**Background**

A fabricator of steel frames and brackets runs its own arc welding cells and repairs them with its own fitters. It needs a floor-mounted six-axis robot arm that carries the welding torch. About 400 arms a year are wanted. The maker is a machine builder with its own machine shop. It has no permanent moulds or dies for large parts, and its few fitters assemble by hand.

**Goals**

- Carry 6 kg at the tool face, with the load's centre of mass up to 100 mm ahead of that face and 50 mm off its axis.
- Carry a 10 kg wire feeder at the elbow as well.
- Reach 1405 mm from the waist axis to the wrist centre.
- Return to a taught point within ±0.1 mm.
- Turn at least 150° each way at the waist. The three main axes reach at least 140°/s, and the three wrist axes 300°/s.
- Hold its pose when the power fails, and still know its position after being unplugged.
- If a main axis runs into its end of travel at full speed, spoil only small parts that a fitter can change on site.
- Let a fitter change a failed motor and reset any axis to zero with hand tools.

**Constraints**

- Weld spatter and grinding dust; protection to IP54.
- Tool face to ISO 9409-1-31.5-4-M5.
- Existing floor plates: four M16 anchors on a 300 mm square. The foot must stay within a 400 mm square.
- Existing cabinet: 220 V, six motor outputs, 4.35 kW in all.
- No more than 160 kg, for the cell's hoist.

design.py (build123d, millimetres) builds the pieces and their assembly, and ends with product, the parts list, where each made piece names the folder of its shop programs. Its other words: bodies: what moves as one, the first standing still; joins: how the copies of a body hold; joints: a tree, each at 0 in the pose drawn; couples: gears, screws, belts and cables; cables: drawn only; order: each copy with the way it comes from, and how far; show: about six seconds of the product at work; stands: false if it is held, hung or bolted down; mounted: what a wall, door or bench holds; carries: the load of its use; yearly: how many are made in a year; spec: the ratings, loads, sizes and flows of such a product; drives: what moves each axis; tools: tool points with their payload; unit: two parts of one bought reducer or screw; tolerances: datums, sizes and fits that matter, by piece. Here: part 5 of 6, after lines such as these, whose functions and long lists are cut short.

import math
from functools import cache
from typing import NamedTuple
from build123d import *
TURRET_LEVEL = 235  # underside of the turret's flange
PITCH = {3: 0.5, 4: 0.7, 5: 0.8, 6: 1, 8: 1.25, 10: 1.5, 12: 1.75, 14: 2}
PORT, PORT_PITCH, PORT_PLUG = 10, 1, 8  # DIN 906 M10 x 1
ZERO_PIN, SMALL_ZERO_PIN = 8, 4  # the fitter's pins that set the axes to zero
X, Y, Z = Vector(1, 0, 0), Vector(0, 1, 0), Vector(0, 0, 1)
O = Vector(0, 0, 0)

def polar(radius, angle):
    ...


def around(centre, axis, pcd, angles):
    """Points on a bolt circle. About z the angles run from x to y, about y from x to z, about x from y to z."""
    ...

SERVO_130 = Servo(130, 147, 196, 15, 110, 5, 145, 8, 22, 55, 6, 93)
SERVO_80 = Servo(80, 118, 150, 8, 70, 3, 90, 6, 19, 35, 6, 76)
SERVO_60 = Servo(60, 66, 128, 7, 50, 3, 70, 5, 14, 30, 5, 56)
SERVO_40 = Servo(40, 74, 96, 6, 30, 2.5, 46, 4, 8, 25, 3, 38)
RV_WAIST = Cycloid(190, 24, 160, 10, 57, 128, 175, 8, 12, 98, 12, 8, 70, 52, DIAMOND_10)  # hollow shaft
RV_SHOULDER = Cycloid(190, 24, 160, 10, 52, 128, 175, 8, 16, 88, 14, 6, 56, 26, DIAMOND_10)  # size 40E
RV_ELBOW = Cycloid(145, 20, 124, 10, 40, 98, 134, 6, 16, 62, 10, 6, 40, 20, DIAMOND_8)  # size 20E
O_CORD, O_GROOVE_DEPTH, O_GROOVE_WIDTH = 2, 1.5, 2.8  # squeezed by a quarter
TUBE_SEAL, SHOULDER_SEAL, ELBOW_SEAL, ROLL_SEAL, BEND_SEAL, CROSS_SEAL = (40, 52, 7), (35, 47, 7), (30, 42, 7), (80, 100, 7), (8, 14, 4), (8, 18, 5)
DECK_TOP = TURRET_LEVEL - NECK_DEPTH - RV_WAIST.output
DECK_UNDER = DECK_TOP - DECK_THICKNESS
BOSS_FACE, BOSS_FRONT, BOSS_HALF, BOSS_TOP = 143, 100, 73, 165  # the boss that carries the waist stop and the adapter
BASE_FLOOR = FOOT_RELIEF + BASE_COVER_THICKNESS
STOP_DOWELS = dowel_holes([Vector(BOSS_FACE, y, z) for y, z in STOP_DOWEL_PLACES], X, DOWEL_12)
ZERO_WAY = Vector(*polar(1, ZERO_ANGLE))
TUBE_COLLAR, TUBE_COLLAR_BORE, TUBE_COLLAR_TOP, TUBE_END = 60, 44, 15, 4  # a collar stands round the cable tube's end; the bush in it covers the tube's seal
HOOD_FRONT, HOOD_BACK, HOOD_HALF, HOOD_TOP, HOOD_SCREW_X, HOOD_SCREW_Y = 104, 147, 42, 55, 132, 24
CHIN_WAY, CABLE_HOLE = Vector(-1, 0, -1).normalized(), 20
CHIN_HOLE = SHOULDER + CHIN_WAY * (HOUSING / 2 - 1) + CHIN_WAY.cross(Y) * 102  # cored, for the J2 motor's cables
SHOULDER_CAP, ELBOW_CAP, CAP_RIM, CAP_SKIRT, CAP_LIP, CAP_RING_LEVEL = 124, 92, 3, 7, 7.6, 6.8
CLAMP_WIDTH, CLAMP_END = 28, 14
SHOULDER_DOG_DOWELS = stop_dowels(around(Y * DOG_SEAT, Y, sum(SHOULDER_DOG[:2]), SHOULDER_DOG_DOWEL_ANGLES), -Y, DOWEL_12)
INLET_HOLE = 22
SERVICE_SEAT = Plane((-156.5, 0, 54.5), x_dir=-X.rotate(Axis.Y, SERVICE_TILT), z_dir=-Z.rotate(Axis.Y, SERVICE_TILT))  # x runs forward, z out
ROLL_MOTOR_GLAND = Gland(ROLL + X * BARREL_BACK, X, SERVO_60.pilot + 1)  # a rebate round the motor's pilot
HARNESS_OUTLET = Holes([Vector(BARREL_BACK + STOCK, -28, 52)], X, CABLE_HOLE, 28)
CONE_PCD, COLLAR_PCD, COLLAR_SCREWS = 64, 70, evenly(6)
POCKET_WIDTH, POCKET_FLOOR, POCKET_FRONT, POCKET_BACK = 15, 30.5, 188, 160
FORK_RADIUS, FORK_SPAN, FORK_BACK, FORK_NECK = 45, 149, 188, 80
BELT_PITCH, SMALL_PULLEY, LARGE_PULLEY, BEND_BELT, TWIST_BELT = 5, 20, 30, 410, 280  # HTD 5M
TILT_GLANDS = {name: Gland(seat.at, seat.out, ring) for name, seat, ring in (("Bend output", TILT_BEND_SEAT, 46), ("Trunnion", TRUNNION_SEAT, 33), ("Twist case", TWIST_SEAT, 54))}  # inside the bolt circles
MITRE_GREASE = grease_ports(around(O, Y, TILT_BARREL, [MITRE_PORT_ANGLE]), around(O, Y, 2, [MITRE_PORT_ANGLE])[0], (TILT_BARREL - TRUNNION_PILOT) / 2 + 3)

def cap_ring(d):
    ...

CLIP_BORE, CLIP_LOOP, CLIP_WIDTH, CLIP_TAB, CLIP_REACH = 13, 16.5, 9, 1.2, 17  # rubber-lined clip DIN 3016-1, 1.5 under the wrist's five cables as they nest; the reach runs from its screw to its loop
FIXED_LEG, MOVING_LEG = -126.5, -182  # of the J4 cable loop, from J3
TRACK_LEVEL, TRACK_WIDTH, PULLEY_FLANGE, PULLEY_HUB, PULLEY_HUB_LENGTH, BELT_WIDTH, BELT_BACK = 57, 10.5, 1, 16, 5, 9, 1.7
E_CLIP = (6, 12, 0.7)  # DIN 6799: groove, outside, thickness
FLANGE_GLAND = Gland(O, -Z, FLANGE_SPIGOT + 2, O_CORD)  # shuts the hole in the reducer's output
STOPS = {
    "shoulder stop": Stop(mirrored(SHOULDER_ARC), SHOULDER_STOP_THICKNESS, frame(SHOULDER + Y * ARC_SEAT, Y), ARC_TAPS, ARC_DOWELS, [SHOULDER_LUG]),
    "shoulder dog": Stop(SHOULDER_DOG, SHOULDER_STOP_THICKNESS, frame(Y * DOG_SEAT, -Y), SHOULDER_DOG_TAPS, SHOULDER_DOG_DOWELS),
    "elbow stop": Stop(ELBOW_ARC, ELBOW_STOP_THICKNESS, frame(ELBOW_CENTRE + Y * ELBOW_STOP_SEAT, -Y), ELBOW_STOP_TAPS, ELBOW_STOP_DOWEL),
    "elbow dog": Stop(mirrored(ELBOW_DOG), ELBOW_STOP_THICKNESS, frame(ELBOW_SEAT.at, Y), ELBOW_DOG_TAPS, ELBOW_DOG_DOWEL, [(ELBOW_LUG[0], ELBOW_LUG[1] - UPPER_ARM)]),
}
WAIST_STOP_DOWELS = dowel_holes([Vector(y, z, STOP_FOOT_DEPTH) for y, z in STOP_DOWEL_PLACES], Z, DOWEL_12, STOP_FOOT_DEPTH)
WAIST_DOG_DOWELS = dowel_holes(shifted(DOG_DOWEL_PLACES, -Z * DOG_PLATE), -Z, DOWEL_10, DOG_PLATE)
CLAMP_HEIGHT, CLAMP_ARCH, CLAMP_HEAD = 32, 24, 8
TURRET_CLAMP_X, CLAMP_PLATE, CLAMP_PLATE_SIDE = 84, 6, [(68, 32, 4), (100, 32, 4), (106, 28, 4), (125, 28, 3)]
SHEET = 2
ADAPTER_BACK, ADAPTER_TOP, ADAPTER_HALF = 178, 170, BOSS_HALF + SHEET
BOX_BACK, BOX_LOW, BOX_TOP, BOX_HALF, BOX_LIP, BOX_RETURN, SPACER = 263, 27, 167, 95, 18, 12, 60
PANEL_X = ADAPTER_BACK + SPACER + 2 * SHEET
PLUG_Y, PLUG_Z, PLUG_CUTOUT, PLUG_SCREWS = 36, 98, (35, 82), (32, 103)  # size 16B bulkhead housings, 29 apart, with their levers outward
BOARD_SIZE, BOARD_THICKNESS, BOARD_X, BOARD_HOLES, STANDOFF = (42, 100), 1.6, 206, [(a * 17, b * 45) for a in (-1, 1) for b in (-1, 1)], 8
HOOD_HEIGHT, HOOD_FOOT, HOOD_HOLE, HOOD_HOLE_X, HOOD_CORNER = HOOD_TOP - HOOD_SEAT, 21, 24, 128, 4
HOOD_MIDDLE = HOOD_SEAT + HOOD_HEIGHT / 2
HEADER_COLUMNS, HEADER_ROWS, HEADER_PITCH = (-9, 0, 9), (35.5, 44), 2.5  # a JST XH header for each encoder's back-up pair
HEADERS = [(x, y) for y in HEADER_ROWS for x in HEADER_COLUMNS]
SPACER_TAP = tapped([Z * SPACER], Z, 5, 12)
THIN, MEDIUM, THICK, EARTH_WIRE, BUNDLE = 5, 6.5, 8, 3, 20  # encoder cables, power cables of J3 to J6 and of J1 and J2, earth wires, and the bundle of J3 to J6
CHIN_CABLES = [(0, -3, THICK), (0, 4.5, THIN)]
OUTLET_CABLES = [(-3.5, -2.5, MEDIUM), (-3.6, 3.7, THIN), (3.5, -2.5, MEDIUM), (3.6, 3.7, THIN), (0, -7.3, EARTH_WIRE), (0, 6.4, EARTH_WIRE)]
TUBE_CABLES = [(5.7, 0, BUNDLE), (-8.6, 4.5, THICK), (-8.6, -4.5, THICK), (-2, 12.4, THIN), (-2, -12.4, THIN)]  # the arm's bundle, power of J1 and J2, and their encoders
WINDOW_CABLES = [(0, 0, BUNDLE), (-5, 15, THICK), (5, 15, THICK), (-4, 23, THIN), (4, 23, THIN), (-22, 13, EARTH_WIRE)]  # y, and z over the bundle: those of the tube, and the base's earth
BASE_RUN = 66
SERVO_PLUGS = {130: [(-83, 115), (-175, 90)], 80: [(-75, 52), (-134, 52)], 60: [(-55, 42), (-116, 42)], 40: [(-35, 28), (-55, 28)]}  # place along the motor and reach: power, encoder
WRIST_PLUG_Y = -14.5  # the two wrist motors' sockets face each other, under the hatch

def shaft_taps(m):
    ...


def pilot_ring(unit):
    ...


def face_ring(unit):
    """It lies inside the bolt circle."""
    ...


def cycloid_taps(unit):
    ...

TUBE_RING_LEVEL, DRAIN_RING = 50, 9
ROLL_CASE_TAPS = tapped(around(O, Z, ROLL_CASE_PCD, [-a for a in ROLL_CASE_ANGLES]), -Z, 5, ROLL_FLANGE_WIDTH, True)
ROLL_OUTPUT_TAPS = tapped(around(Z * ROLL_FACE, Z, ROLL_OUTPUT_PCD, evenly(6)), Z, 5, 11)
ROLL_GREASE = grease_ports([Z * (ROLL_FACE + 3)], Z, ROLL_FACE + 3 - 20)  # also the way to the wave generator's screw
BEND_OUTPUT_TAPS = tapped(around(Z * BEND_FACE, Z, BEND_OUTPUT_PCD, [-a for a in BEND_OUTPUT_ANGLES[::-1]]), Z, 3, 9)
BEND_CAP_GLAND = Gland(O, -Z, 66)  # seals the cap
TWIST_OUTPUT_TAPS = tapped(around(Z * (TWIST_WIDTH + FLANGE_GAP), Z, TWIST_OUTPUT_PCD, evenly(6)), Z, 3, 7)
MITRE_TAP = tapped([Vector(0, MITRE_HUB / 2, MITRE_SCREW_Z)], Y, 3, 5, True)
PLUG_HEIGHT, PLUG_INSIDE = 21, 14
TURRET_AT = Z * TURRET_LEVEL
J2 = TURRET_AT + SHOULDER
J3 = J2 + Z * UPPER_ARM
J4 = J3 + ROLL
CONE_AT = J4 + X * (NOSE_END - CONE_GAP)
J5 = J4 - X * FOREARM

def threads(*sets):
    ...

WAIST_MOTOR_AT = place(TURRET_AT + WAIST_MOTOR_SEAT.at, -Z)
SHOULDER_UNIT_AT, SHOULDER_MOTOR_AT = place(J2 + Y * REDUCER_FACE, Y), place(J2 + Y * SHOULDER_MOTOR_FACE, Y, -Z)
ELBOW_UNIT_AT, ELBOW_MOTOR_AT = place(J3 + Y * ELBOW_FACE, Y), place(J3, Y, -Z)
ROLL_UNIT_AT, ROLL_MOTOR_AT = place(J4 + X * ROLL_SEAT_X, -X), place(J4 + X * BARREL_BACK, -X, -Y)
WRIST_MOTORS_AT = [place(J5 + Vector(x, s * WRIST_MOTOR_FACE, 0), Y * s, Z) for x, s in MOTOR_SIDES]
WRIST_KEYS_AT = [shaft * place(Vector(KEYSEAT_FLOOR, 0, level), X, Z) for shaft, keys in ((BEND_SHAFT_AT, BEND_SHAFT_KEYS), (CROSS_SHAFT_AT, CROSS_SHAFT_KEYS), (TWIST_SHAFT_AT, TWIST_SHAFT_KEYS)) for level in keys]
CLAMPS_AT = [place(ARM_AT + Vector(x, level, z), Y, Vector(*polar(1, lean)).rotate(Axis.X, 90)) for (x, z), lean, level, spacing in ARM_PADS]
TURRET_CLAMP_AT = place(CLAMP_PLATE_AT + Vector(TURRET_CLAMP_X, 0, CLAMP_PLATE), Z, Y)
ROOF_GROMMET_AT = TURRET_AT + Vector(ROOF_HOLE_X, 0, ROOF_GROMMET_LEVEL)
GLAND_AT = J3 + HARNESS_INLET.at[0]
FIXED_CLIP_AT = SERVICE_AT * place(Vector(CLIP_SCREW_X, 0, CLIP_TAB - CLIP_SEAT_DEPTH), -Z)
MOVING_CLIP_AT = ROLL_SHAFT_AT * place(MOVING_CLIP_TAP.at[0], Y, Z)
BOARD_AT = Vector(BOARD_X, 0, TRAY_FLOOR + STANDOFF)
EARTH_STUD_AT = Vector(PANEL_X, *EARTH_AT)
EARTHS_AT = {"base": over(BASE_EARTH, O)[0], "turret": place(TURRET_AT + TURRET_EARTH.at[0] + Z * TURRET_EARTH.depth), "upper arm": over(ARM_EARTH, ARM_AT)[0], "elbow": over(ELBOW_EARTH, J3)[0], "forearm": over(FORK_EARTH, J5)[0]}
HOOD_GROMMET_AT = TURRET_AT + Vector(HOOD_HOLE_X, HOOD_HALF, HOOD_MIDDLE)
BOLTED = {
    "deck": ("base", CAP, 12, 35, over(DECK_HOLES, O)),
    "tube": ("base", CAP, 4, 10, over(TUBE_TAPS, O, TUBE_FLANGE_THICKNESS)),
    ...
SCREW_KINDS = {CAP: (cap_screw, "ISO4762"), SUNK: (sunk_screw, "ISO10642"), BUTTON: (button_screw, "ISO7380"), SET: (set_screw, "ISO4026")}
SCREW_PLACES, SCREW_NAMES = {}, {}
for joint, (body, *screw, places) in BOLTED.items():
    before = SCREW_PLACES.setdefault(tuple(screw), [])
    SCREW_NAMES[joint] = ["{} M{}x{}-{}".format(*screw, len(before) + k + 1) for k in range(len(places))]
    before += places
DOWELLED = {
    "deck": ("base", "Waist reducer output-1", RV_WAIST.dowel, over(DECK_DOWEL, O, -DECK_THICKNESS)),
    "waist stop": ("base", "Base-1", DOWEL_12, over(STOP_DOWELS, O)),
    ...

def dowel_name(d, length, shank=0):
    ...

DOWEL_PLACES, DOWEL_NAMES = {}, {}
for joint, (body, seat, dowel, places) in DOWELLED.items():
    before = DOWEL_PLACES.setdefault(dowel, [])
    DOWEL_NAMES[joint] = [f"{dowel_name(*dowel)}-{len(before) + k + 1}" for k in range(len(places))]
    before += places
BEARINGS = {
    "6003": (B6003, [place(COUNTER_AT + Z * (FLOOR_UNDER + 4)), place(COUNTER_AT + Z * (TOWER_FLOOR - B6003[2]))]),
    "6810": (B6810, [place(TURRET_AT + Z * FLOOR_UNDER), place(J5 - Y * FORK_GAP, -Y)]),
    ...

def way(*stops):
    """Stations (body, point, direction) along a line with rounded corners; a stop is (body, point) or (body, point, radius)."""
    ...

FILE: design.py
def strand(stations, offset):
    """One cable of a bundle, beside the bundle's middle line."""
    out, heading = [], stations[0][2]
    for body, p, direction in stations:
        turn = heading.cross(direction)
        if turn.length > 1e-6:
            offset = offset.rotate(Axis(O, turn), heading.get_angle(direction))
        out.append((body, p + offset, direction))
        heading = direction
    return out


def strand_to(stations, offset):
    """The same, with its offset given at the far end."""
    return strand(stations[::-1], offset)[::-1]


def cable(d, finish, *parts):
    return {"d": d, "finish": finish, "through": [[body, [round(v, 2) for v in p], [round(v, 3) for v in direction]] for part in parts for body, p, direction in part]}


POWER, SIGNAL, EARTH = "black rubber", "dark grey rubber", "green plastic"
TURRET_RUN = TURRET_LEVEL + HOOD_MIDDLE
V = Vector


def contact(power, row):
    """Where a cable's cores part, at the back of a connector's insert."""
    return V(PANEL_X - PLUG_INSIDE, (-1 if power else 1) * (PLUG_Y - 12), 62 + 8 * row)


def motor_cable(d, row, run, *tail):
    """It bends in an S from its connector to its place in the window."""
    start = contact(d != THIN, row)
    chord = (run[0][1] - start).normalized()
    return cable(d, SIGNAL if d == THIN else POWER, [("base", start, -X), ("base", (start + run[0][1]) / 2, X - chord * 2 * chord.X)], run, *tail)


def backup_pair(row):
    """The encoder cable's own third pair: from the end of its sheath it goes past the connector to a plug on the board."""
    x, y = HEADERS[row]
    return [cable(1.2, f"{colour} plastic", [("base", BOARD_AT + V(x + s * HEADER_PITCH / 2, y, 8), Z), ("base", contact(False, row) + V(0.7 * s - 2.2, 1.5, 0), -Y)]) for colour, s in (("red", -1), ("black", 1))]


# The J1 harness is gripped by the base's grommet and by the bush in the turret, and has 1.1 m between them. It lies on the base's cover in a spiral of one and a half turns,
# which winds up or opens like a clock's spring, and then climbs into the lined tube. Were it all to twist instead, that would be 150 degrees a metre at the end of J1's range
COIL_OUTSIDE, COIL_STEP, COIL_ENTRY, COIL_LEVEL, CLIMB_RADIUS = 104, 8.5, 29, BASE_FLOOR + BUNDLE / 2, 37
BUNDLE_LANE = V(*TUBE_CABLES[0][:2])
BUSH_TOP = TURRET_LEVEL + TUBE_COLLAR_TOP + 1.5


def waist_spiral():
    """The bundle's middle line from the box to the bush: its stations up to the spiral's end, and those after it."""
    half = [COIL_OUTSIDE - COIL_STEP * k for k in range(7)]
    coil = [(V(half[k], half[k + 1], COIL_LEVEL).rotate(Axis.Z, 90 * k), (half[k] + half[k + 1]) / 2 - 0.1) for k in range(1, 6)]
    entry = [(V(half[0], 0, BASE_RUN), COIL_ENTRY), (V(half[0], half[1], 45), half[1] - COIL_ENTRY)]
    climb = [(p, CLIMB_RADIUS) for p in (V(-half[-1], -34, 25), BUNDLE_LANE + V(0, -34, 52), BUNDLE_LANE + Z * 82)]
    stations = way(("base", V(ADAPTER_BACK + SHEET, 0, BASE_RUN)), ("base", V(BOSS_FACE, 0, BASE_RUN)), *(("base", *corner) for corner in entry + coil + climb),
                   ("base", BUNDLE_LANE + Z * DECK_TOP), ("turret", BUNDLE_LANE + Z * (TURRET_LEVEL - 20)), ("turret", BUNDLE_LANE + Z * BUSH_TOP))
    end = max(k for k, s in enumerate(stations) if s[1].Z < 25 and s[1].Y > 0)
    return stations[:end + 1], stations[end + 1:]


SPIRAL, CLIMB = waist_spiral()


def waist_way(hole):
    """A cable of J1 or J2: it rides on the bundle round the spiral, and beside it up the tube."""
    (across, above, _), (x, y, _) = WINDOW_CABLES[hole], TUBE_CABLES[hole]
    right = lambda heading: heading.cross(Z).normalized()
    riding = [(body, p + right(heading) * across + right(heading).cross(heading) * above, heading) for body, p, heading in SPIRAL[:-1]]
    return riding + strand_to(CLIMB[1:], V(x, y) - BUNDLE_LANE)


def clamp_stations(body, at):
    ends = [(at * Pos(0, s * CLAMP_WIDTH / 2, CLAMP_ARCH / 2)).position for s in (1, -1)]
    return [(body, p, (ends[1] - ends[0]).normalized()) for p in ends]


LOOP_SIDE = 250
TURRET_CLAMPED = clamp_stations("turret", TURRET_CLAMP_AT)
CLAMP_RUN = TURRET_CLAMPED[0][1].Z
HARNESS = [
    *SPIRAL, *CLIMB[:-1], *way(CLIMB[-1][:2], ("turret", BUNDLE_LANE + Z * (CLAMP_RUN + 41), 26), ("turret", V(58, 0, CLAMP_RUN), 26), TURRET_CLAMPED[0][:2]),
    *way(TURRET_CLAMPED[1][:2], ("turret", V(HOOD_HOLE_X, 0, CLAMP_RUN), 26), ("turret", HOOD_GROMMET_AT - Y * 3), ("turret", V(HOOD_HOLE_X, LOOP_SIDE, TURRET_RUN), 130),
         ("turret", V(-170, LOOP_SIDE, TURRET_RUN), 110), ("turret", J2 + V(0, LOOP_SIDE, -12))),
    ("upper arm", J2 + V(0, LOOP_SIDE - 5, 18), V(0, -0.35, 1).normalized()),
    *(s for at in CLAMPS_AT for s in clamp_stations("upper arm", at)),
    # the elbow's loop is 540 long, and bends on 75 mm at the end of J3's range
    ("upper arm", J3 + V(6, 232, 18), V(-0.1, 0.55, 1).normalized()),
    ("elbow", J3 + V(-40, 282, 108), V(-1, 0.25, 0.85).normalized()),
    ("elbow", GLAND_AT + V(28, 198, 66), V(-1, -0.95, -0.2).normalized()),
    ("elbow", GLAND_AT + V(-6, 104, 26), V(0, -1, -0.45).normalized()),
    ("elbow", GLAND_AT + V(0, 10, 0), -Y), ("elbow", GLAND_AT + V(0, -20, 0), -Y),
]
LAY = [(MEDIUM, 235), (THIN, 187), (MEDIUM, 305), (THIN, 353), (MEDIUM, 138), (THIN, 90), (MEDIUM, 42), (THIN, None)]  # power and encoder of J3 to J6, by their angle in the elbow's inlet; the last is the middle one
STRANDS = [strand_to(HARNESS, around(O, Y, BUNDLE - d, [angle])[0] if angle else O) for d, angle in LAY]
EARTH_STRAND = strand_to(HARNESS, -Z * (BUNDLE - EARTH_WIRE) / 2)
SLEEVE = [("turret", HOOD_GROMMET_AT, Y), *(s for s in HARNESS if s[0] != "base" and s[1].Y > 100), ("elbow", GLAND_AT + Y * SHEET, -Y)]  # a wrap against weld spatter, from the hood to the elbow


def outlet_hole(k):
    return J3 + HARNESS_OUTLET.at[0] + V(0, *OUTLET_CABLES[k][:2])


def through_web(k, rise=0):
    """From the inlet, between the two clips and under the ledge, to a hole of the outlet's grommet."""
    dy, dz, _ = OUTLET_CABLES[k]
    turn = [(V(-168 + dy, -2, 65), -Y), (V(-159.5 + 0.7 * dy, -22 + 0.7 * dy, 66), V(1, -1, -0.1)), (V(-135, -31 + dy, 61.5), V(1, 0, -0.25))]
    return [*(("elbow", J3 + p + Z * (dz + rise), heading.normalized()) for p, heading in turn), ("elbow", outlet_hole(k) - X * 26, X), ("elbow", outlet_hole(k), X)]


def elbow_tail(k):
    """Through the web and its grommet to a plug of the J3 or J4 motor."""
    inside, outlet = through_web(k), outlet_hole(k)
    at, motor = ((ELBOW_MOTOR_AT, SERVO_80), (ROLL_MOTOR_AT, SERVO_60))[k // 2]
    z, reach = SERVO_PLUGS[motor.frame][k % 2]
    plug = (at * Pos(reach - 5, 0, z)).position
    if motor is SERVO_80:
        x = J3.X - motor.frame / 2 - 7
        return inside + way(("elbow", outlet), ("elbow", V(x + 10, outlet.Y, outlet.Z), 20), ("elbow", V(x, plug.Y - 5, outlet.Z), 21), ("elbow", V(x, plug.Y, plug.Z), 21), ("elbow", plug - X * 14))[1:]
    return inside + [("elbow", plug + V(-14, -1, -46), V(1, -0.1, 0.8).normalized())] * (k % 2) + [("elbow", plug - Z * 14, Z)]


def round_roll(body, x, angle, radius, lean):
    """A station in the barrel; its heading is turned by lean, from clockwise round the axis toward +x."""
    along, forward = polar(1, lean)
    return body, around(J4 + X * x, X, 2 * radius, [angle])[0], around(O, X, 2, [angle - 90])[0] * along + X * forward


def clip_middle(at):
    return (at * Pos(CLIP_REACH, 0, CLIP_LOOP / 2 + 0.2)).position


# The wrist's cables roll in a U between the barrel and the roll shaft, from a clip on one to a clip on the other. The U moves half as far as J4, 85 degrees each way, and each leg is 165 degrees long
LOOP_BEND, LOOP_RADIUS, U_RADIUS, WINDOW_TURN = 105, 44.3, (FIXED_LEG - MOVING_LEG) / 2, 20
NEST = [(3.25, 2.3), (3.3, -3.4), (-3.25, 2.3), (-3.3, -3.4), (0, -5.7)]  # aside and outward: power and encoder of J5 and J6, and the earth; they fill a circle of 14.5
ROLL_LOOP = [("elbow", clip_middle(FIXED_CLIP_AT) + Y * 5, -Y), ("elbow", clip_middle(FIXED_CLIP_AT) - Y * 5, -Y), round_roll("elbow", -144.5, 228, LOOP_RADIUS, 32), round_roll("elbow", -130.5, 188, LOOP_RADIUS, 17),
             round_roll("elbow", FIXED_LEG, 148, LOOP_RADIUS, 0),
             *(round_roll("elbow" if a <= 90 else "forearm", MOVING_LEG + U_RADIUS + polar(U_RADIUS, a)[0], LOOP_BEND - math.degrees(polar(U_RADIUS, a)[1] / LOOP_RADIUS), LOOP_RADIUS, -a) for a in range(0, 181, 45)),
             *(round_roll("forearm", MOVING_LEG, angle, radius, 180) for angle, radius in ((145, 42.5), (185, 39.5), (225, 36))), ("forearm", clip_middle(MOVING_CLIP_AT) - Y * 5, Y)]
OUT_OF_CLIP = clip_middle(MOVING_CLIP_AT) + Y * 38
INTO_SHAFT = way(("forearm", ROLL_LOOP[-1][1]), ("forearm", OUT_OF_CLIP, WINDOW_TURN), ("forearm", OUT_OF_CLIP + Z * 2 * WINDOW_TURN, WINDOW_TURN),
                 ("forearm", OUT_OF_CLIP + V(0, -44, 2 * WINDOW_TURN), WINDOW_TURN + 3), ("forearm", CONE_AT + V(-20, -4, 4)))


def loop_strand(aside, outward):
    """One cable of the loop, and on through the shaft's window."""
    offsets = []
    for body, p, heading in ROLL_LOOP:
        across = V(0, p.Y - J4.Y, p.Z - J4.Z).cross(heading).normalized()
        offsets.append(across * aside + heading.cross(across) * outward)
    return [(body, p + offset, heading) for (body, p, heading), offset in zip(ROLL_LOOP[:-1], offsets)] + strand(INTO_SHAFT, offsets[-1])


def wrist_tail(k):
    """Through the loop, in at the roll shaft's window, and along the forearm to a plug of the J5 or J6 motor."""
    z, reach = SERVO_PLUGS[40][k % 2]
    plug = (WRIST_MOTORS_AT[k // 2] * Pos(reach - 3.5, WRIST_PLUG_Y, z)).position + X * 4.5
    return [*loop_strand(*NEST[k]), ("forearm", J5 + V(FORK_BACK + 4, 0.65 * plug.Y, 8), -X), ("forearm", V(J5.X + 150, plug.Y, plug.Z), -X), ("forearm", plug, -X)]


def lug(body, toward, arriving=True):
    """A wire's end, under a link's earth screw; the wire lies toward that side."""
    way = toward.normalized()
    return [(body, (EARTHS_AT[body] * Pos(0, 0, 2)).position + way * 3.5, -way if arriving else way)]


def earth_wires():
    """From the box's stud to the base and to the turret, and on from link to link."""
    across, above, _ = WINDOW_CABLES[-1]
    windows = [("base", V(x, across, BASE_RUN + above), -X) for x in (ADAPTER_BACK + 8, BOSS_FRONT)]
    clamped, hood = (next(k for k, s in enumerate(EARTH_STRAND) if s[0] == "turret" and past(s[1])) for past in (lambda p: p.X > TURRET_CLAMP_X, lambda p: p.Y > HOOD_HALF - 5))
    clamp = next(k for k, s in enumerate(EARTH_STRAND) if s[1].Z > EARTHS_AT["upper arm"].position.Z)
    out, back = through_web(4, 3), through_web(5)
    turn, loop, screw = EARTHS_AT["elbow"].position + X * 12, loop_strand(*NEST[-1]), EARTHS_AT["turret"].position
    behind_clip = way(("elbow", back[-1][1]), ("elbow", back[-2][1] - X * 18, 10), ("elbow", J3 + V(-112, 28, 55), 10), ("elbow", J3 + V(-138, 28, 61), 10), ("elbow", J3 + V(-153, 20, 76), 10), ("elbow", loop[0][1]))
    return [
        [("base", EARTH_STUD_AT + V(-9.5, -2.5, 0), V(-1, -0.4, -0.2).normalized()), ("base", EARTH_STUD_AT + V(-36, 16, -12), V(-0.4, 1, -0.3).normalized()), *windows, ("base", V(70, 14, DECK_UNDER - 16), V(-0.6, 1, 0.3).normalized()), *lug("base", V(0.6, -1, -0.5))],
        [("base", EARTH_STUD_AT + V(-8, 0, -2.5), -Z), ("base", EARTH_STUD_AT + V(-22, 10, -22), V(-1, 1, -0.5).normalized()), *EARTH_STRAND[:clamped + 1], ("turret", screw + V(-4, 14, 16), V(0.2, -1, -0.2).normalized()), *lug("turret", V(-0.3, 0.4, 1))],
        [*lug("turret", V(1, 0, 0.6), False), ("turret", screw + V(19, 14, 14), V(0, 1, 0.3).normalized()), *EARTH_STRAND[hood:clamp], *lug("upper arm", V(0, 1, -0.4))],
        [*lug("upper arm", V(0, 1, 0.3), False), ("upper arm", EARTHS_AT["upper arm"].position + V(4, 28, 30), Z), *EARTH_STRAND[clamp:], *out, ("elbow", turn + V(6, 3, -12), Z), *lug("elbow", V(1, 0, -0.5))],
        [*lug("elbow", V(1, 0.3, 0), False), ("elbow", turn + V(4, 9, -5), V(0, 0.6, -1).normalized()), *behind_clip[:-1], *loop,
         ("forearm", J5 + V(FORK_BACK + 4, -6, -8), -X), ("forearm", J5 + V(168, -26, -16), V(-0.3, -1, -0.4).normalized()), *lug("forearm", V(1, 0, 0.2))],
    ]


def turret_cable(hole, level, *tail):
    """Through the base, up the tube and through its bush, to the corner over it."""
    below, (x, y, d) = waist_way(hole), TUBE_CABLES[hole]
    return below[:-1] + way(below[-1][:2], ("turret", V(x, y, level), 3 * d + 1), *tail)


def plug_tip(at, k):
    z, reach = SERVO_PLUGS[130][k]
    return (at * Pos(reach, 0, z)).position


def waist_cable(k):
    """Round the bundle and over its clamp, up through the roof, and to a plug of the J1 motor."""
    (_, across, d), end = CHIN_CABLES[k], plug_tip(WAIST_MOTOR_AT, k)
    r, level, hole, lane = 3 * d + 1, TURRET_LEVEL + 55.5, ROOF_GROMMET_AT + Y * across, 36 * k
    inside = [("turret", V(42, 22 + 12 * k, level), r), ("turret", V(hole.X, hole.Y, level), r), ("turret", hole), ("turret", hole + Z * 22, 40)]
    return turret_cable(1 + 2 * k, level, *inside, *[("turret", V(hole.X, lane, 410), 60)] * k, ("turret", V(end.X + (1.9, 1.2)[k] * r, lane / 2, end.Z), r), ("turret", end))


def shoulder_cable(k):
    """Past the countershaft, out under the chin and up to a plug of the J2 motor."""
    (_, across, d), end = CHIN_CABLES[k], plug_tip(SHOULDER_MOTOR_AT, k)
    r, hole = 3 * d + 1, TURRET_AT + CHIN_HOLE + Y * across
    level, inner, outer = BUSH_TOP + r + 1.5, hole - CHIN_WAY * 20, hole + CHIN_WAY * (27, 36)[k]
    inside = [("turret", V(-48, -44, level), r), ("turret", V(-100, across - 8, inner.Z), r), ("turret", inner, r)]
    return turret_cable(2 + 2 * k, level, *inside, ("turret", outer, r), ("turret", V(end.X, end.Y, outer.Z + 8), r), ("turret", end))

# Supply, from the cabinet's six drives through the two connectors (the cabinet holds the fuses; its stop circuit takes the drives' torque off and drops the brakes):
#   motor phases 220 V: J1 and J2 8 A rated, 24 A peak, 1 mm2; J3 4 A, 12 A; J4 2.6 A, 8 A; J5 and J6 1 A, 3 A, these four 0.5 mm2
#   brakes 24 V, 3.2 A in all, from the drives' brake outputs: two cores in each motor's power cable; with the phases, 30 of the power connector's 32 contacts
#   encoders 5 V, 0.6 A in all, from the drives' encoder inputs: one shielded cable each; its supply and data pairs take 24 of the signal connector's 32 contacts
#   encoder back-up 3.6 V: each cable's third pair has its own plug on the battery board, whose diodes and 100 ohms hold a short to 33 mA; it passes no connector
#   protective earth: a core in each power cable to its motor; 2.5 mm2 from the power connector to the box's stud, from there to a screw in the base, and to one in each link up to the forearm
# Each lead is drawn through from its motor's end with its crimp contacts on; these then click into the connector's insert, and a release tool frees them again
CABLES = [
    *(motor_cable(d, 5, waist_cable(k)) for k, d in enumerate((THICK, THIN))),
    *(motor_cable(d, 4, shoulder_cable(k)) for k, d in enumerate((THICK, THIN))),
    *(motor_cable(d, k // 2, STRANDS[k], elbow_tail(k) if k < 4 else wrist_tail(k - 4)) for k, (d, angle) in enumerate(LAY)),
    cable(BUNDLE + 0.4, "black fabric", SLEEVE),
    *(cable(EARTH_WIRE, EARTH, wire) for wire in earth_wires()),
    cable(EARTH_WIRE, EARTH, [("base", V(PANEL_X - PLUG_INSIDE, -PLUG_Y - 8, 132), -X), ("base", EARTH_STUD_AT + V(-30, 18, 10), V(0, -1, -0.5).normalized()), ("base", EARTH_STUD_AT + V(-11, 0, 0), X)]),
    *(wire for row in range(len(HEADERS)) for wire in backup_pair(row)),
]

# ================================================================ the product
ORANGE, WHITE, GREY, YELLOW = "#ff9a14 paint", "white paint", "#55564f paint", "#f2eea0 paint"
IRON, CAST_ALLOY, ALLOY, GEAR_STEEL, SHEET_STEEL, PLATE_STEEL = "ductile iron", "aluminium A356", "aluminium 6061-T6", "case-hardening steel 16MnCr5", "steel DC01", "mild steel S235"
MADE = {
    IRON: {"Base": WHITE, "Turret": WHITE},
    CAST_ALLOY: {"Upper arm": ORANGE, "Elbow housing": ORANGE, "Forearm cone": ORANGE, "Wrist fork": ORANGE},
    ALLOY: {"Front cover": ORANGE, "Back cover": ORANGE, "Tilt housing": ORANGE, "Hatch": ORANGE, "Service cover": ORANGE, "Shoulder cap": WHITE, "Elbow cap": WHITE, "Long clamp": WHITE, "Short clamp": WHITE,
            "Base cover": WHITE, "Bend cap": "aluminium", "Small pulley": "aluminium", "Large pulley": "aluminium"},
    GEAR_STEEL: {"Waist pinion": "steel", "Counter wheel": "steel", "Centre wheel": "steel", "Countershaft": "steel"},
    "steel C45": {"Cable tube": "steel", "Roll shaft": "steel", "Trunnion": "steel", "Bend shaft": "steel", "Cross shaft": "steel", "Twist shaft": "steel", "Bearing spacer": "steel", "Waist dog": YELLOW},
    "alloy steel 42CrMo4": {"Tool flange": ORANGE},
    SHEET_STEEL: {"Adapter": WHITE, "Box tray": WHITE, "Connector panel": WHITE, "Box cover": WHITE, "Harness hood": WHITE, "Gland plate": WHITE, "Pad plate": WHITE,
                  "Adapter strap": WHITE, "Buffer plate": WHITE},
    PLATE_STEEL: {"Waist stop": WHITE, "Zero block": YELLOW, "Shoulder stop": YELLOW, "Elbow dog": YELLOW, "Shoulder dog": WHITE, "Elbow stop": WHITE, "Motor plate": "zinc steel", "End washer": "blackened steel",
                  "Shoulder ring": "blackened steel", "Elbow ring": "blackened steel", "Clamp plate": "zinc steel"},
    "foam": {"Front gasket": "black rubber", "Back gasket": "black rubber"},
    "rubber": {f"{joint} buffer": "#f0f0ec plastic" for joint in ("Waist", "Shoulder", "Elbow")},  # cast polyurethane, 92 Shore A
    "acetal (POM)": {"Tube liner": "white plastic"},
    "FR4": {"Battery board": "green plastic"},
}
PIECES = {name: {"folder": name.lower().replace(" ", "_"), "material": material, "finish": finish} for material, names in MADE.items() for name, finish in names.items()}


def bought(name, finish="steel", grams=None, *taps, **more):
    return {"bought": name, "finish": finish, **({"grams": grams} if grams else {}), **({"threads": threads(*taps)} if taps else {}), **more}


for m, rating, grams in ((SERVO_130, "1.5 kW 4.8 Nm", 7600), (SERVO_80, "750 W 2.4 Nm", 3100), (SERVO_60, "400 W 1.27 Nm", 1600), (SERVO_40, "100 W 0.32 Nm", 650)):
    name = f"AC servo motor, {m.frame} frame, 220 V {rating} 3000 rpm, 5000 at most, with shaft seal, 24 V brake, PTC thermal protector and 17 bit absolute encoder"
    PIECES[f"Motor {m.frame} stator"] = bought(name, GREY, round(0.64 * grams))
    PIECES[f"Motor {m.frame} rotor"] = bought(name, "steel", round(0.2 * grams), *shaft_taps(m))
    PIECES[f"Motor {m.frame} brake"] = bought(name, "blackened steel", round(0.12 * grams))
    PIECES[f"Motor {m.frame} encoder"] = bought(name, GREY, round(0.04 * grams))
for axis, unit, name, grams in (("Waist", RV_WAIST, "hollow cycloidal reducer 190 mm, 32.5:1, 450 Nm, with angular contact bearings", (4600, 5700, 400)),
                                ("Shoulder", RV_SHOULDER, "cycloidal reducer size 40E, 121:1, 412 Nm, with angular contact bearings", (4100, 5200, 300)),
                                ("Elbow", RV_ELBOW, "cycloidal reducer size 20E, 105:1, 167 Nm, with angular contact bearings", (2000, 2700, 170))):
    PIECES[f"{axis} reducer case"] = bought(name, "steel", grams[0])
    PIECES[f"{axis} reducer output"] = bought(name, "steel", grams[1], cycloid_taps(unit))
    PIECES[f"{axis} reducer input"] = bought(name, "steel", grams[2])
for axis, name, finish, grams, case_taps, output_taps in (("Roll", "size 20 cup unit, 50:1, 33 Nm", "steel", (560, 320, 150), [ROLL_CASE_TAPS], [ROLL_OUTPUT_TAPS, ROLL_GREASE]),
                                                          ("Bend", "size 17 hat unit, 50:1, 21 Nm", "steel", (150, 230, 60), [], [BEND_OUTPUT_TAPS]),
                                                          ("Twist", "size 20 flat unit, 50:1, 17 Nm", ORANGE, (320, 220, 70), [], [TWIST_OUTPUT_TAPS])):
    name = f"strain wave reducer, {name}, with crossed roller bearing and seal"
    PIECES[f"{axis} reducer case"] = bought(name, finish, grams[0], *case_taps)
    PIECES[f"{axis} reducer output"] = bought(name, "steel", grams[1], *output_taps)
    PIECES[f"{axis} wave generator"] = bought(name, "steel", grams[2])
for number, (sizes, places) in BEARINGS.items():
    for ring in ("inner", "outer"):
        PIECES[f"Bearing {number} {ring} ring"] = bought("ball bearing {}-2RS C3, {} x {} x {}".format(number, *sizes))
for name, sizes in (("Tube", TUBE_SEAL), ("Shoulder", SHOULDER_SEAL), ("Elbow", ELBOW_SEAL), ("Roll", ROLL_SEAL), ("Bend", BEND_SEAL), ("Cross", CROSS_SEAL)):
    PIECES[f"{name} seal"] = bought("radial shaft seal DIN 3760, {} x {} x {}, FKM".format(*sizes), "brown rubber", material="rubber FKM")
for name, d in (("Tube", TUBE_SEAL[0] - 1), ("Large case", pilot_ring(RV_WAIST)), ("Large face", face_ring(RV_SHOULDER)), ("Small case", pilot_ring(RV_ELBOW)), ("Small face", face_ring(RV_ELBOW)),
                ("Shoulder cap", cap_ring(SHOULDER_CAP)), ("Elbow cap", cap_ring(ELBOW_CAP)), ("Drain", DRAIN_RING)):
    PIECES[f"{name} O-ring"] = {"bought": f"ORING {d:g}x{O_CORD}"}
for name, gland in {"Bend": BEND_CAP_GLAND, "Roll motor": ROLL_MOTOR_GLAND, "Flange": FLANGE_GLAND, **TILT_GLANDS}.items():
    PIECES[f"{name} O-ring"] = {"bought": f"ORING {gland.ring:g}x{gland.cord}"}
for kind, size, length in SCREW_PLACES:
    PIECES[f"{kind} M{size}x{length}"] = {"bought": f"{SCREW_KINDS[kind][1]} M{size}x{length}", "finish": "zinc steel"}
for d, length, *shank in DOWEL_PLACES:
    PIECES[dowel_name(d, length, *shank)] = bought(f"diamond locating pin, hardened, head {d}, press shank {shank[0]}, {length} long") if shank else {"bought": f"ISO2338 {d}x{length}"}
PIECES |= {
    "Retaining washer": {"bought": f"DIN6799 {E_CLIP[0]}"},
    "Cable clip": bought(f"rubber-lined cable clip DIN 3016-1, {CLIP_BORE} x {CLIP_WIDTH}", "zinc steel", 5),
    "Zero plug": bought(f"blanking plug for a {SMALL_ZERO_PIN} mm hole", "black rubber", material="rubber NBR"),
    "Grease plug": bought("taper screw plug DIN 906 M10x1", "zinc steel", threads=[{"male": True, "d": PORT, "pitch": PORT_PITCH, "from": [0, 0, 0], "to": [0, 0, -PORT_PLUG]}]),
    "Mitre gear": bought("mitre gear module 1, 20 teeth, bore 8 with keyway, hardened", "blackened steel", 18, MITRE_TAP),
    "Bend belt": bought(f"toothed belt HTD {BEND_BELT}-{BELT_PITCH}M-{BELT_WIDTH}", "black rubber", 14, material="rubber CR"),
    "Twist belt": bought(f"toothed belt HTD {TWIST_BELT}-{BELT_PITCH}M-{BELT_WIDTH}", "black rubber", 10, material="rubber CR"),
    "Spacer": bought(f"hexagon spacer M5 x {SPACER}, male and female", "zinc steel", threads=[*threads(SPACER_TAP), {"male": True, "d": 5, "pitch": PITCH[5], "from": [0, 0, 0], "to": [0, 0, -8]}]),
    "Key": bought("parallel key DIN 6885 A 5x5x18"), "Wrist key": bought("parallel key JIS B 1301 3x3x10, round ends"),
    "Power connector": bought("heavy-duty bulkhead connector size 16B, power inlet, 32 crimp contacts and earth, 500 V 16 A, keyed, single lever", "grey paint", 280),
    "Signal connector": bought("heavy-duty bulkhead connector size 16B, 32 crimp contacts and shield, 250 V 10 A, keyed, single lever", "grey paint", 260),
    "Hood grommet": bought(f"cable grommet for a {HOOD_HOLE} mm hole", "black rubber", 2, material="rubber NBR"),
    "Cable entry": bought("split cable entry grommet 70 x 50 with strain relief", "black rubber", 35, material="rubber NBR"),
    **{f"{name} grommet": bought(f"split cable grommet for a {hole} mm hole and {cables}", "black rubber", 2, material="rubber NBR")
       for name, hole, cables in (("Gland", INLET_HOLE, "one bundle"), ("Chin", CABLE_HOLE, "two cables"), ("Outlet", CABLE_HOLE, "six cables"))},
    "Tube bush": bought(f"split cable grommet for a {TUBE_COLLAR_BORE} mm hole and five cables, with strain relief", "black rubber", 12, material="rubber NBR"),
    **{f"{name} seal": bought("self-adhesive EPDM sponge edge seal, L section, cut to length", "black rubber", 6, material="foam") for name in ("Tray", "Panel")},
    "Connector gasket": bought("flat gasket for a size 16B bulkhead housing", "black rubber", 2, material="rubber NBR"),
    "Clamp insert": bought(f"split cable clamp insert for a {BUNDLE} mm bundle", "black rubber", 9, material="rubber NBR"),
    "Standoff": {"bought": f"STANDOFF M3x{STANDOFF}"}, "Earth stud": {"bought": "STUD M5x12"}, "Earth nut": {"bought": "ISO4032 M5"},
    "Clinch nut M4": {"bought": "CLINCH M4"}, "Clinch nut M5": {"bought": "CLINCH M5"},
}


def first(*names):
    return [f"{name}-1" for name in names]


def copies(name, *numbers):
    return [f"{name}-{n}" for n in numbers]


def motor(size, n=1):
    """The parts that stand still."""
    return [f"Motor {size} {part}-{n}" for part in ("stator", "brake", "encoder")]


def inner(number, n=1):
    return f"Bearing {number} inner ring-{n}"


def outer(number, n=1):
    return f"Bearing {number} outer ring-{n}"


BODIES = {
    "base": first("Base", "Waist reducer output"),
    "turret": [*first("Turret", "Waist dog", "Waist reducer case", "Shoulder reducer case", "Tube seal", "Shoulder seal", "Harness hood", "Hood grommet", "Tube bush", "Clamp plate", "Shoulder stop"), *copies("Grease plug", 1, 2, 3), *copies("Shoulder buffer", 1, 2), *copies("Large case O-ring", 1, 2),
               *copies("Chin grommet", 1, 2), "Short clamp-3", "Clamp insert-5", *motor(130), *motor(130, 2), outer(6003), outer(6003, 2), outer(6810)],
    "waist input": [*first("Waist reducer input", "Centre wheel"), inner(6810)],
    "countershaft": [*first("Countershaft", "Counter wheel", "Key", "Bearing spacer"), "End washer-2", inner(6003), inner(6003, 2)],
    "waist rotor": first("Motor 130 rotor", "Waist pinion", "End washer"),
    "shoulder rotor": ["Motor 130 rotor-2", "Shoulder reducer input-1"],
    "upper arm": [*first("Upper arm", "Shoulder ring", "Elbow ring", "Shoulder reducer output", "Elbow reducer output", "Shoulder cap", "Elbow cap", "Shoulder dog", "Elbow stop", "Small face O-ring", "Large face O-ring", "Shoulder cap O-ring", "Elbow cap O-ring"),
                  *copies("Elbow buffer", 1, 2), *copies("Short clamp", 1, 2), *copies("Long clamp", 1, 2), *copies("Clamp insert", 1, 2, 3, 4), *copies("Grease plug", 4, 5)],
    "elbow": [*first("Elbow housing", "Elbow reducer case", "Roll reducer case", "Small case O-ring", "Elbow seal", "Roll seal", "Elbow dog", "Gland plate", "Pad plate", "Gland grommet", "Outlet grommet", "Service cover", "Cable clip"),
              "Grease plug-6", "Large face O-ring-2", "Roll motor O-ring-1", *motor(80), *motor(60), outer(6816)],
    "elbow rotor": first("Motor 80 rotor", "Elbow reducer input"),
    "roll rotor": first("Motor 60 rotor", "Roll wave generator"),
    "forearm": [*first("Forearm cone", "Roll reducer output", "Roll shaft", "Wrist fork", "Hatch", "Front cover", "Back cover", "Front gasket", "Back gasket", "Bend reducer case", "Bend cap", "Bend belt", "Twist belt"),
                *first("Bend seal", "Bend O-ring", "Zero plug"), "Cable clip-2", "Grease plug-8", *copies("Motor plate", 1, 2), *motor(40), *motor(40, 2), inner(6816), outer(688), outer(6810, 2)],
    "bend rotor": first("Motor 40 rotor", "Small pulley"),
    "bend input": [*first("Bend shaft", "Bend wave generator", "Retaining washer", "Large pulley", "Wrist key"), inner(686), inner(688)],
    "twist rotor": ["Motor 40 rotor-2", "Small pulley-2"],
    "tilt": [*first("Tilt housing", "Bend reducer output", "Trunnion", "Cross seal", "Twist reducer case", *(f"{name} O-ring" for name in TILT_GLANDS)), "Grease plug-9",
             inner(6810, 2), outer(686), outer(688, 2), outer(688, 3), outer(6901), outer(6901, 2)],
    "cross shaft": ["Cross shaft-1", "Mitre gear-1", "Small pulley-3", *copies("Wrist key", 2, 3), inner(688, 2), inner(688, 3)],
    "twist input": ["Twist shaft-1", "Mitre gear-2", "Wrist key-4", "Twist wave generator-1", inner(6901), inner(6901, 2)],
    "flange": first("Tool flange", "Twist reducer output", "Flange O-ring"),
}
for joint, (body, *_) in BOLTED.items():
    BODIES[body] += SCREW_NAMES[joint]
for joint, (body, *_) in DOWELLED.items():
    BODIES[body] += DOWEL_NAMES[joint]

PRESSED = {
    "Turret-1": [*first("Tube seal", "Shoulder seal", "Tube bush"), *copies("Chin grommet", 1, 2)], "Base-1": ["Cable entry-1"], "Cable tube-1": ["Tube liner-1"],
    "Countershaft-1": [inner(6003), inner(6003, 2)], "Waist reducer input-1": [inner(6810)],
    "Upper arm-1": first("Shoulder cap O-ring", "Elbow cap O-ring"), "Shoulder cap-1": first("Shoulder cap O-ring"), "Elbow cap-1": first("Elbow cap O-ring"),
    "Elbow housing-1": [outer(6816), *first("Elbow seal", "Roll seal", "Gland grommet", "Outlet grommet")], "Harness hood-1": ["Hood grommet-1"],
    "Wrist fork-1": ["Zero plug-1"], "Bend cap-1": ["Bend seal-1"], "Bend shaft-1": [inner(686), inner(688)],
    "Trunnion-1": [inner(6810, 2), "Cross seal-1"], "Cross shaft-1": [inner(688, 2), inner(688, 3)], "Twist shaft-1": [inner(6901), inner(6901, 2)],
    "Adapter-1": copies("Clinch nut M5", 1, 2, 3, 4), "Box tray-1": [*copies("Clinch nut M4", 1, 2, 3, 4), *copies("Standoff", 1, 2, 3, 4), "Cable entry-2"],
    "Connector panel-1": [*copies("Clinch nut M4", *range(5, 13)), "Earth stud-1"],
}
JOINS = [[part, seat, "press"] for seat, parts in PRESSED.items() for part in parts]
JOINS += [[dowel, seat, "press"] for joint, (body, seat, *_) in DOWELLED.items() for dowel in DOWEL_NAMES[joint]]
JOINS += [[f"Waist buffer-{n}", f"Buffer plate-{n}", "glue"] for n in (1, 2)]
JOINS += [[f"{joint} buffer-{n}", f"{joint} stop-1", "glue"] for joint in ("Shoulder", "Elbow") for n in (1, 2)]
JOINS += [[f"{face} gasket-1", f"{face} cover-1", "glue"] for face in ("Front", "Back")] + [["Tray seal-1", "Box tray-1", "glue"], ["Panel seal-1", "Connector panel-1", "glue"]]  # self-adhesive


def hinge(name, on, moves, at, axis, span=None):
    return {"name": name, "type": "hinge", "on": on, "moves": moves, "at": tuple(at), "axis": tuple(axis), **({"range": span} if span else {})}


def spins(body, on, at, axis):
    return hinge(body, on, body, at, axis)


def put(names, toward=None, travel=0, **more):
    """toward: the side that it comes from."""
    return {"put": [names] if isinstance(names, str) else list(names), **({"from": tuple(toward), "travel": travel} if toward else {}), **more}


def screw_in(joint, travel=60):
    return put(SCREW_NAMES[joint], Plane(BOLTED[joint][4][0]).z_dir, travel)


def dowel_in(joint, travel=30):
    return put(DOWEL_NAMES[joint], Plane(DOWELLED[joint][3][0]).z_dir, travel)


def key_in(n):
    return put(f"Wrist key-{n}", Plane(WRIST_KEYS_AT[n - 1]).z_dir, 15)


def bearing(number, n=1):
    return [inner(number, n), outer(number, n)]


def whole_motor(size, n=1):
    return [*motor(size, n), f"Motor {size} rotor-{n}"]


def reducer(axis, third="reducer input"):
    return first(f"{axis} reducer case", f"{axis} reducer output", f"{axis} {third}")


def built(name, toward, travel, *steps):
    """A group that is built on the bench, and then put in."""
    return [{"group": name, "steps": [s for step in steps for s in (step if isinstance(step, list) else [step])]}, put(f"@{name}", toward, travel)]


def wrist_motor(name, n, toward):
    return [*built(f"{name} motor set", toward, 130, put(whole_motor(40, n)), put(f"Motor plate-{n}", toward, 40), screw_in(f"{name} motor", 110), put(f"Small pulley-{n}", toward, 30), screw_in(f"{name} motor pulley", 40)), screw_in(f"{name} plate")]


def joint_cap_set(name):
    return built(f"{name.lower()} cap set", Y, 60, put(f"{name} cap-1"), put(f"{name} cap O-ring-1", -Y, 20))


def buffer_set(name, n, toward):
    return [*built(f"{name} buffer set", toward, 60, put(f"Buffer plate-{n}"), put(f"Waist buffer-{n}", toward, 20)), screw_in(f"{name} buffer")]


def cover_set(name, toward):
    return built(f"{name.lower()} cover set", toward, 30, put(f"{name} cover-1"), put(f"{name} gasket-1", -toward, 20))


# The J2 and J3 input gears are listed with their reducers; a fitter screws each to its motor first, and they go in and come out together through the seal
# The J1 reducer's centre gear comes loose with it, and takes its wheel and bearing on the press before it is dropped in
# Each bearing is pressed by its tight ring, against a shoulder; its other ring then slides home
# The flange of the J1 motor, the hatch, the base's cover and the service cover are bedded in liquid gasket, which is left out
ORDER = [
    *built("waist", Z, 300,
           put("Turret-1"), put("Tube seal-1", -Z, 70), built("countershaft set", -Z, 160, put("Countershaft-1"), put(bearing(6003), Z, 120)), put("Bearing spacer-1", Z, 320), put(bearing(6003, 2), Z, 260),
           put("Key-1", path=[[12, 0, 0], [0, 0, 240]]), put("Counter wheel-1", Z, 240), put("End washer-2", Z, 220), screw_in("counter wheel", 220),
           built("waist reducer", -Z, 80, put(first("Waist reducer case", "Waist reducer output")), put("Large case O-ring-1", Z, 50), put("Tube O-ring-1", -Z, 30), put("Drain O-ring-1", -Z, 20), dowel_in("deck"),
                 built("centre gear set", Z, 40, put("Waist reducer input-1"), put("Centre wheel-1", Z, 40), put(bearing(6810), Z, 20))),
           screw_in("waist case", 80), dowel_in("waist dog", 120), put("Waist dog-1", -Z, 120), screw_in("waist dog", 120), put("Base-1", -Z, 130), screw_in("deck", 170), screw_in("base earth", 140),
           built("tube set", -Z, 260, put("Cable tube-1"), put("Tube liner-1", Z, 160)), screw_in("tube", 140), put("Base cover-1", -Z, 20), screw_in("base cover", 20)),
    put("Grease plug-7", -X, 60), dowel_in("waist stop", 60), put("Waist stop-1", X, 60), screw_in("waist stop", 70), *buffer_set("front", 1, -Y), *buffer_set("back", 2, Y),
    put("Zero block-1", ZERO_WAY, 90), screw_in("zero block", 90),
    *built("waist motor set", Z, 260, put(whole_motor(130)), put("Waist pinion-1", -Z, 70), put("End washer-1", -Z, 20), screw_in("pinion")), screw_in("waist motor", 230),
    put("Shoulder seal-1", -Y, 60), put("Chin grommet-1", CHIN_WAY, 20), put("Chin grommet-2", path=[[0, 0, 20], [100, 0, 0]]), put("Tube bush-1", path=[[0, 0, 12], [200, 0, 0]]), put("Cable entry-1", X, 70),
    *built("shoulder reducer", Y, 160, put(reducer("Shoulder")), put("Large case O-ring-2", -Y, 90), put("Large face O-ring-1", Y, 20), dowel_in("shoulder hub")), screw_in("shoulder case", 120),
    put(whole_motor(130, 2), -Y, 150), screw_in("shoulder motor", 220), screw_in("shoulder input", 140), put(copies("Grease plug", 1, 2), -Y, 30), put("Grease plug-3", Z, 60),
    dowel_in("shoulder stop", 60), *built("shoulder stop set", Y, 60, put("Shoulder stop-1"), put(copies("Shoulder buffer", 1, 2), Y, 30)), screw_in("shoulder stop", 80),
    *built("arm", Y, 100, put("Upper arm-1"), dowel_in("shoulder dog", 60), put("Shoulder dog-1", -Y, 50), screw_in("shoulder dog", 70),
           dowel_in("elbow stop", 40), put("Elbow stop-1", -Y, 30), screw_in("elbow stop"), put(copies("Elbow buffer", 1, 2), -Y, 30)),
    put("Shoulder ring-1", Y, 90), screw_in("shoulder hub", 120), put("Grease plug-4", Y, 90), *joint_cap_set("Shoulder"), screw_in("upper arm earth", 40),
    *built("elbow set", -Y, 120,
           put("Elbow housing-1"), put("Elbow seal-1", -Y, 80), built("roll reducer", -X, 180, put(reducer("Roll", "wave generator")), dowel_in("roll output"), put("Large face O-ring-2", X, 50)), screw_in("roll case", 190),
           put("Roll motor O-ring-1", X, 160), put(whole_motor(60), X, 190), screw_in("roll motor", 190), screw_in("roll input", 160), put("Grease plug-8", -X, 110), put(bearing(6816), -X, 40), put("Roll seal-1", -X, 30),
           built("elbow reducer", Y, 110, put(reducer("Elbow")), put("Small case O-ring-1", -Y, 70), put("Small face O-ring-1", Y, 20), dowel_in("elbow hub")), screw_in("elbow case", 80),
           put(whole_motor(80), -Y, 110), screw_in("elbow motor", 170), screw_in("elbow input", 110), put("Grease plug-6", -Y, 160), screw_in("elbow earth", 160),
           dowel_in("elbow dog", 80), put("Elbow dog-1", Y, 60), screw_in("elbow dog", 80),
           put("Gland plate-1", Y, 60), screw_in("gland", 70), put("Pad plate-1", Y, 60), screw_in("pad", 70), put("Gland grommet-1", Y, 70), put("Outlet grommet-1", X, 170)),
    put("Elbow ring-1", Y, 80), screw_in("elbow hub", 100), put("Grease plug-5", Y, 80), *joint_cap_set("Elbow"),
    *built("forearm set", -X, 110, put("Forearm cone-1"), dowel_in("cone"), put("Roll shaft-1", X, 30), screw_in("cone", 110)), screw_in("roll output", 300),
    put("Cable clip-2", path=[[0, 0, -1], [22, 0, 0], tuple(SERVICE_SEAT.z_dir * 60)]), screw_in("moving clip", 70),
    put("Cable clip-1", SERVICE_SEAT.z_dir, 50), screw_in("fixed clip", 40), put("Service cover-1", SERVICE_SEAT.z_dir, 30), screw_in("service cover", 30),
    *built("wrist", -X, 40,
           put("Wrist fork-1"), dowel_in("collar"),
           built("tilt set", -X, 110, put("Tilt housing-1"), *(put(f"{name} O-ring-1", gland.out, 20) for name, gland in TILT_GLANDS.items()),
                 built("twist shaft set", -X, 90, put("Twist shaft-1"), put(bearing(6901), X, 40), put(bearing(6901, 2), -X, 40), key_in(4), put("Mitre gear-2", X, 30), screw_in("twist gear", 20)),
                 put(reducer("Twist", "wave generator"), -X, 40), screw_in("twist case", 40), screw_in("twist input", 40),
                 built("flange set", -X, 20, put("Tool flange-1"), dowel_in("flange"), put("Flange O-ring-1", X, 10)), screw_in("flange", 30), put("Grease plug-9", MITRE_GREASE.out, 30)),
           built("bend reducer", Y, 50, put(reducer("Bend", "wave generator")), built("bend shaft set", Y, 60, put("Bend shaft-1"), put(bearing(688), Y, 40)),
                 put("Retaining washer-1", path=[[10, 0, 0], [0, -20, 0]]), put(bearing(686), -Y, 20), dowel_in("bend output"), put("Bend O-ring-1", Y, 40)),
           screw_in("bend output", 110), built("bend cap set", Y, 40, put("Bend cap-1"), put("Bend seal-1", Y, 20)), screw_in("bend case", 50), key_in(1), put("Large pulley-1", Y, 30), screw_in("bend pulley"),
           built("trunnion set", -Y, 70, put("Trunnion-1"), put(bearing(6810, 2), Y, 40), built("cross shaft set", -Y, 70, put("Cross shaft-1"), put(bearing(688, 3), -Y, 40)), put(bearing(688, 2), Y, 30),
                 put("Cross seal-1", -Y, 30), key_in(2), put("Mitre gear-1", Y, 30), screw_in("cross gear", 40)),
           screw_in("trunnion", 60), key_in(3), put("Small pulley-3", -Y, 30), screw_in("cross pulley"),
           put("Zero plug-1", -Y, 30), screw_in("forearm earth", 40), wrist_motor("bend", 1, Y), wrist_motor("twist", 2, -Y),
           put("Bend belt-1", in_place="wound"), put("Twist belt-1", in_place="wound"),  # endless belts, slipped over the pulleys while the motor plates are slack
           cover_set("Back", Y), screw_in("back cover", 140), cover_set("Front", -Y), screw_in("front cover", 40), put("Hatch-1", Z, 20), screw_in("hatch", 20)),
    # a ball-end key gives the collar's screws 5 Nm, all that the fork's threads take; they then hold 160 Nm by friction
    *(put(name, path=[[POCKET_FRONT - POCKET_BACK - 6, 0, 0], tuple(around(O, X, 80, [angle])[0])]) for name, angle in zip(SCREW_NAMES["collar"], COLLAR_SCREWS)),
    put(copies("Clamp insert", 1, 2, 3, 4), Y, 40), put([*copies("Short clamp", 1, 2), *copies("Long clamp", 1, 2)], Y, 40), screw_in("clamps"),
    *built("turret clamp set", X, 100, put("Clamp plate-1"), put("Clamp insert-5", Z, 40), put("Short clamp-3", Z, 40), screw_in("turret clamp")), screw_in("clamp plate", 50), screw_in("turret earth", 50),
    *built("hood set", X, 70, put("Harness hood-1"), put("Hood grommet-1", Y, 20)), screw_in("hood", 70),
    *built("adapter set", X, 80, put("Adapter-1"), put(copies("Clinch nut M5", 1, 2, 3, 4), -X, 80)),
    put("Adapter strap-1", -Y, 130), screw_in("adapter front", 130), put("Adapter strap-2", Y, 130), screw_in("adapter back", 130),
    *built("tray set", X, 40, put("Box tray-1"), put("Tray seal-1", Z, 150), put("Cable entry-2", -X, 20), put(copies("Clinch nut M4", 1, 2, 3, 4), Z, 150), put(copies("Standoff", 1, 2, 3, 4), -Z, 20), put("Battery board-1", Z, 140), screw_in("board", 140)),
    put(copies("Spacer", 1, 2, 3, 4), X, 80),
    *built("panel set", X, 40, put("Connector panel-1"), put("Panel seal-1", -X, 20), put(copies("Clinch nut M4", *range(5, 13)), -X, 20), put("Earth stud-1", X, 20), put("Earth nut-1", -X, 20),
           put(copies("Connector gasket", 1, 2), X, 20), put(first("Power connector", "Signal connector"), X, 40), screw_in("connectors", 40)),
    screw_in("panel", 40), put("Box cover-1", X, 100), screw_in("box", 15),
]
WAIST_RATIO = 32.5
DOWEL_PAIRS = {"Base": STOP_DOWELS, "Waist stop": WAIST_STOP_DOWELS, "Waist dog": WAIST_DOG_DOWELS, "Upper arm": SHOULDER_DOG_DOWELS,
               "Shoulder stop": STOPS["shoulder stop"].holes[1], "Shoulder dog": STOPS["shoulder dog"].holes[1]}
# Both dowels of a stop take its blow, so both are round; each pair is reamed in one set-up and measured on every piece
DOWEL_POSITION, TURRET_DOWEL_POSITION = 0.02, 0.022


def close_places(*pairs, position=DOWEL_POSITION):
    return {"features": [{"at": tuple(p - holes.out * holes.depth / 2), "d": holes.d, "size": "H7", "position": position} for holes in pairs for p in holes.at]}
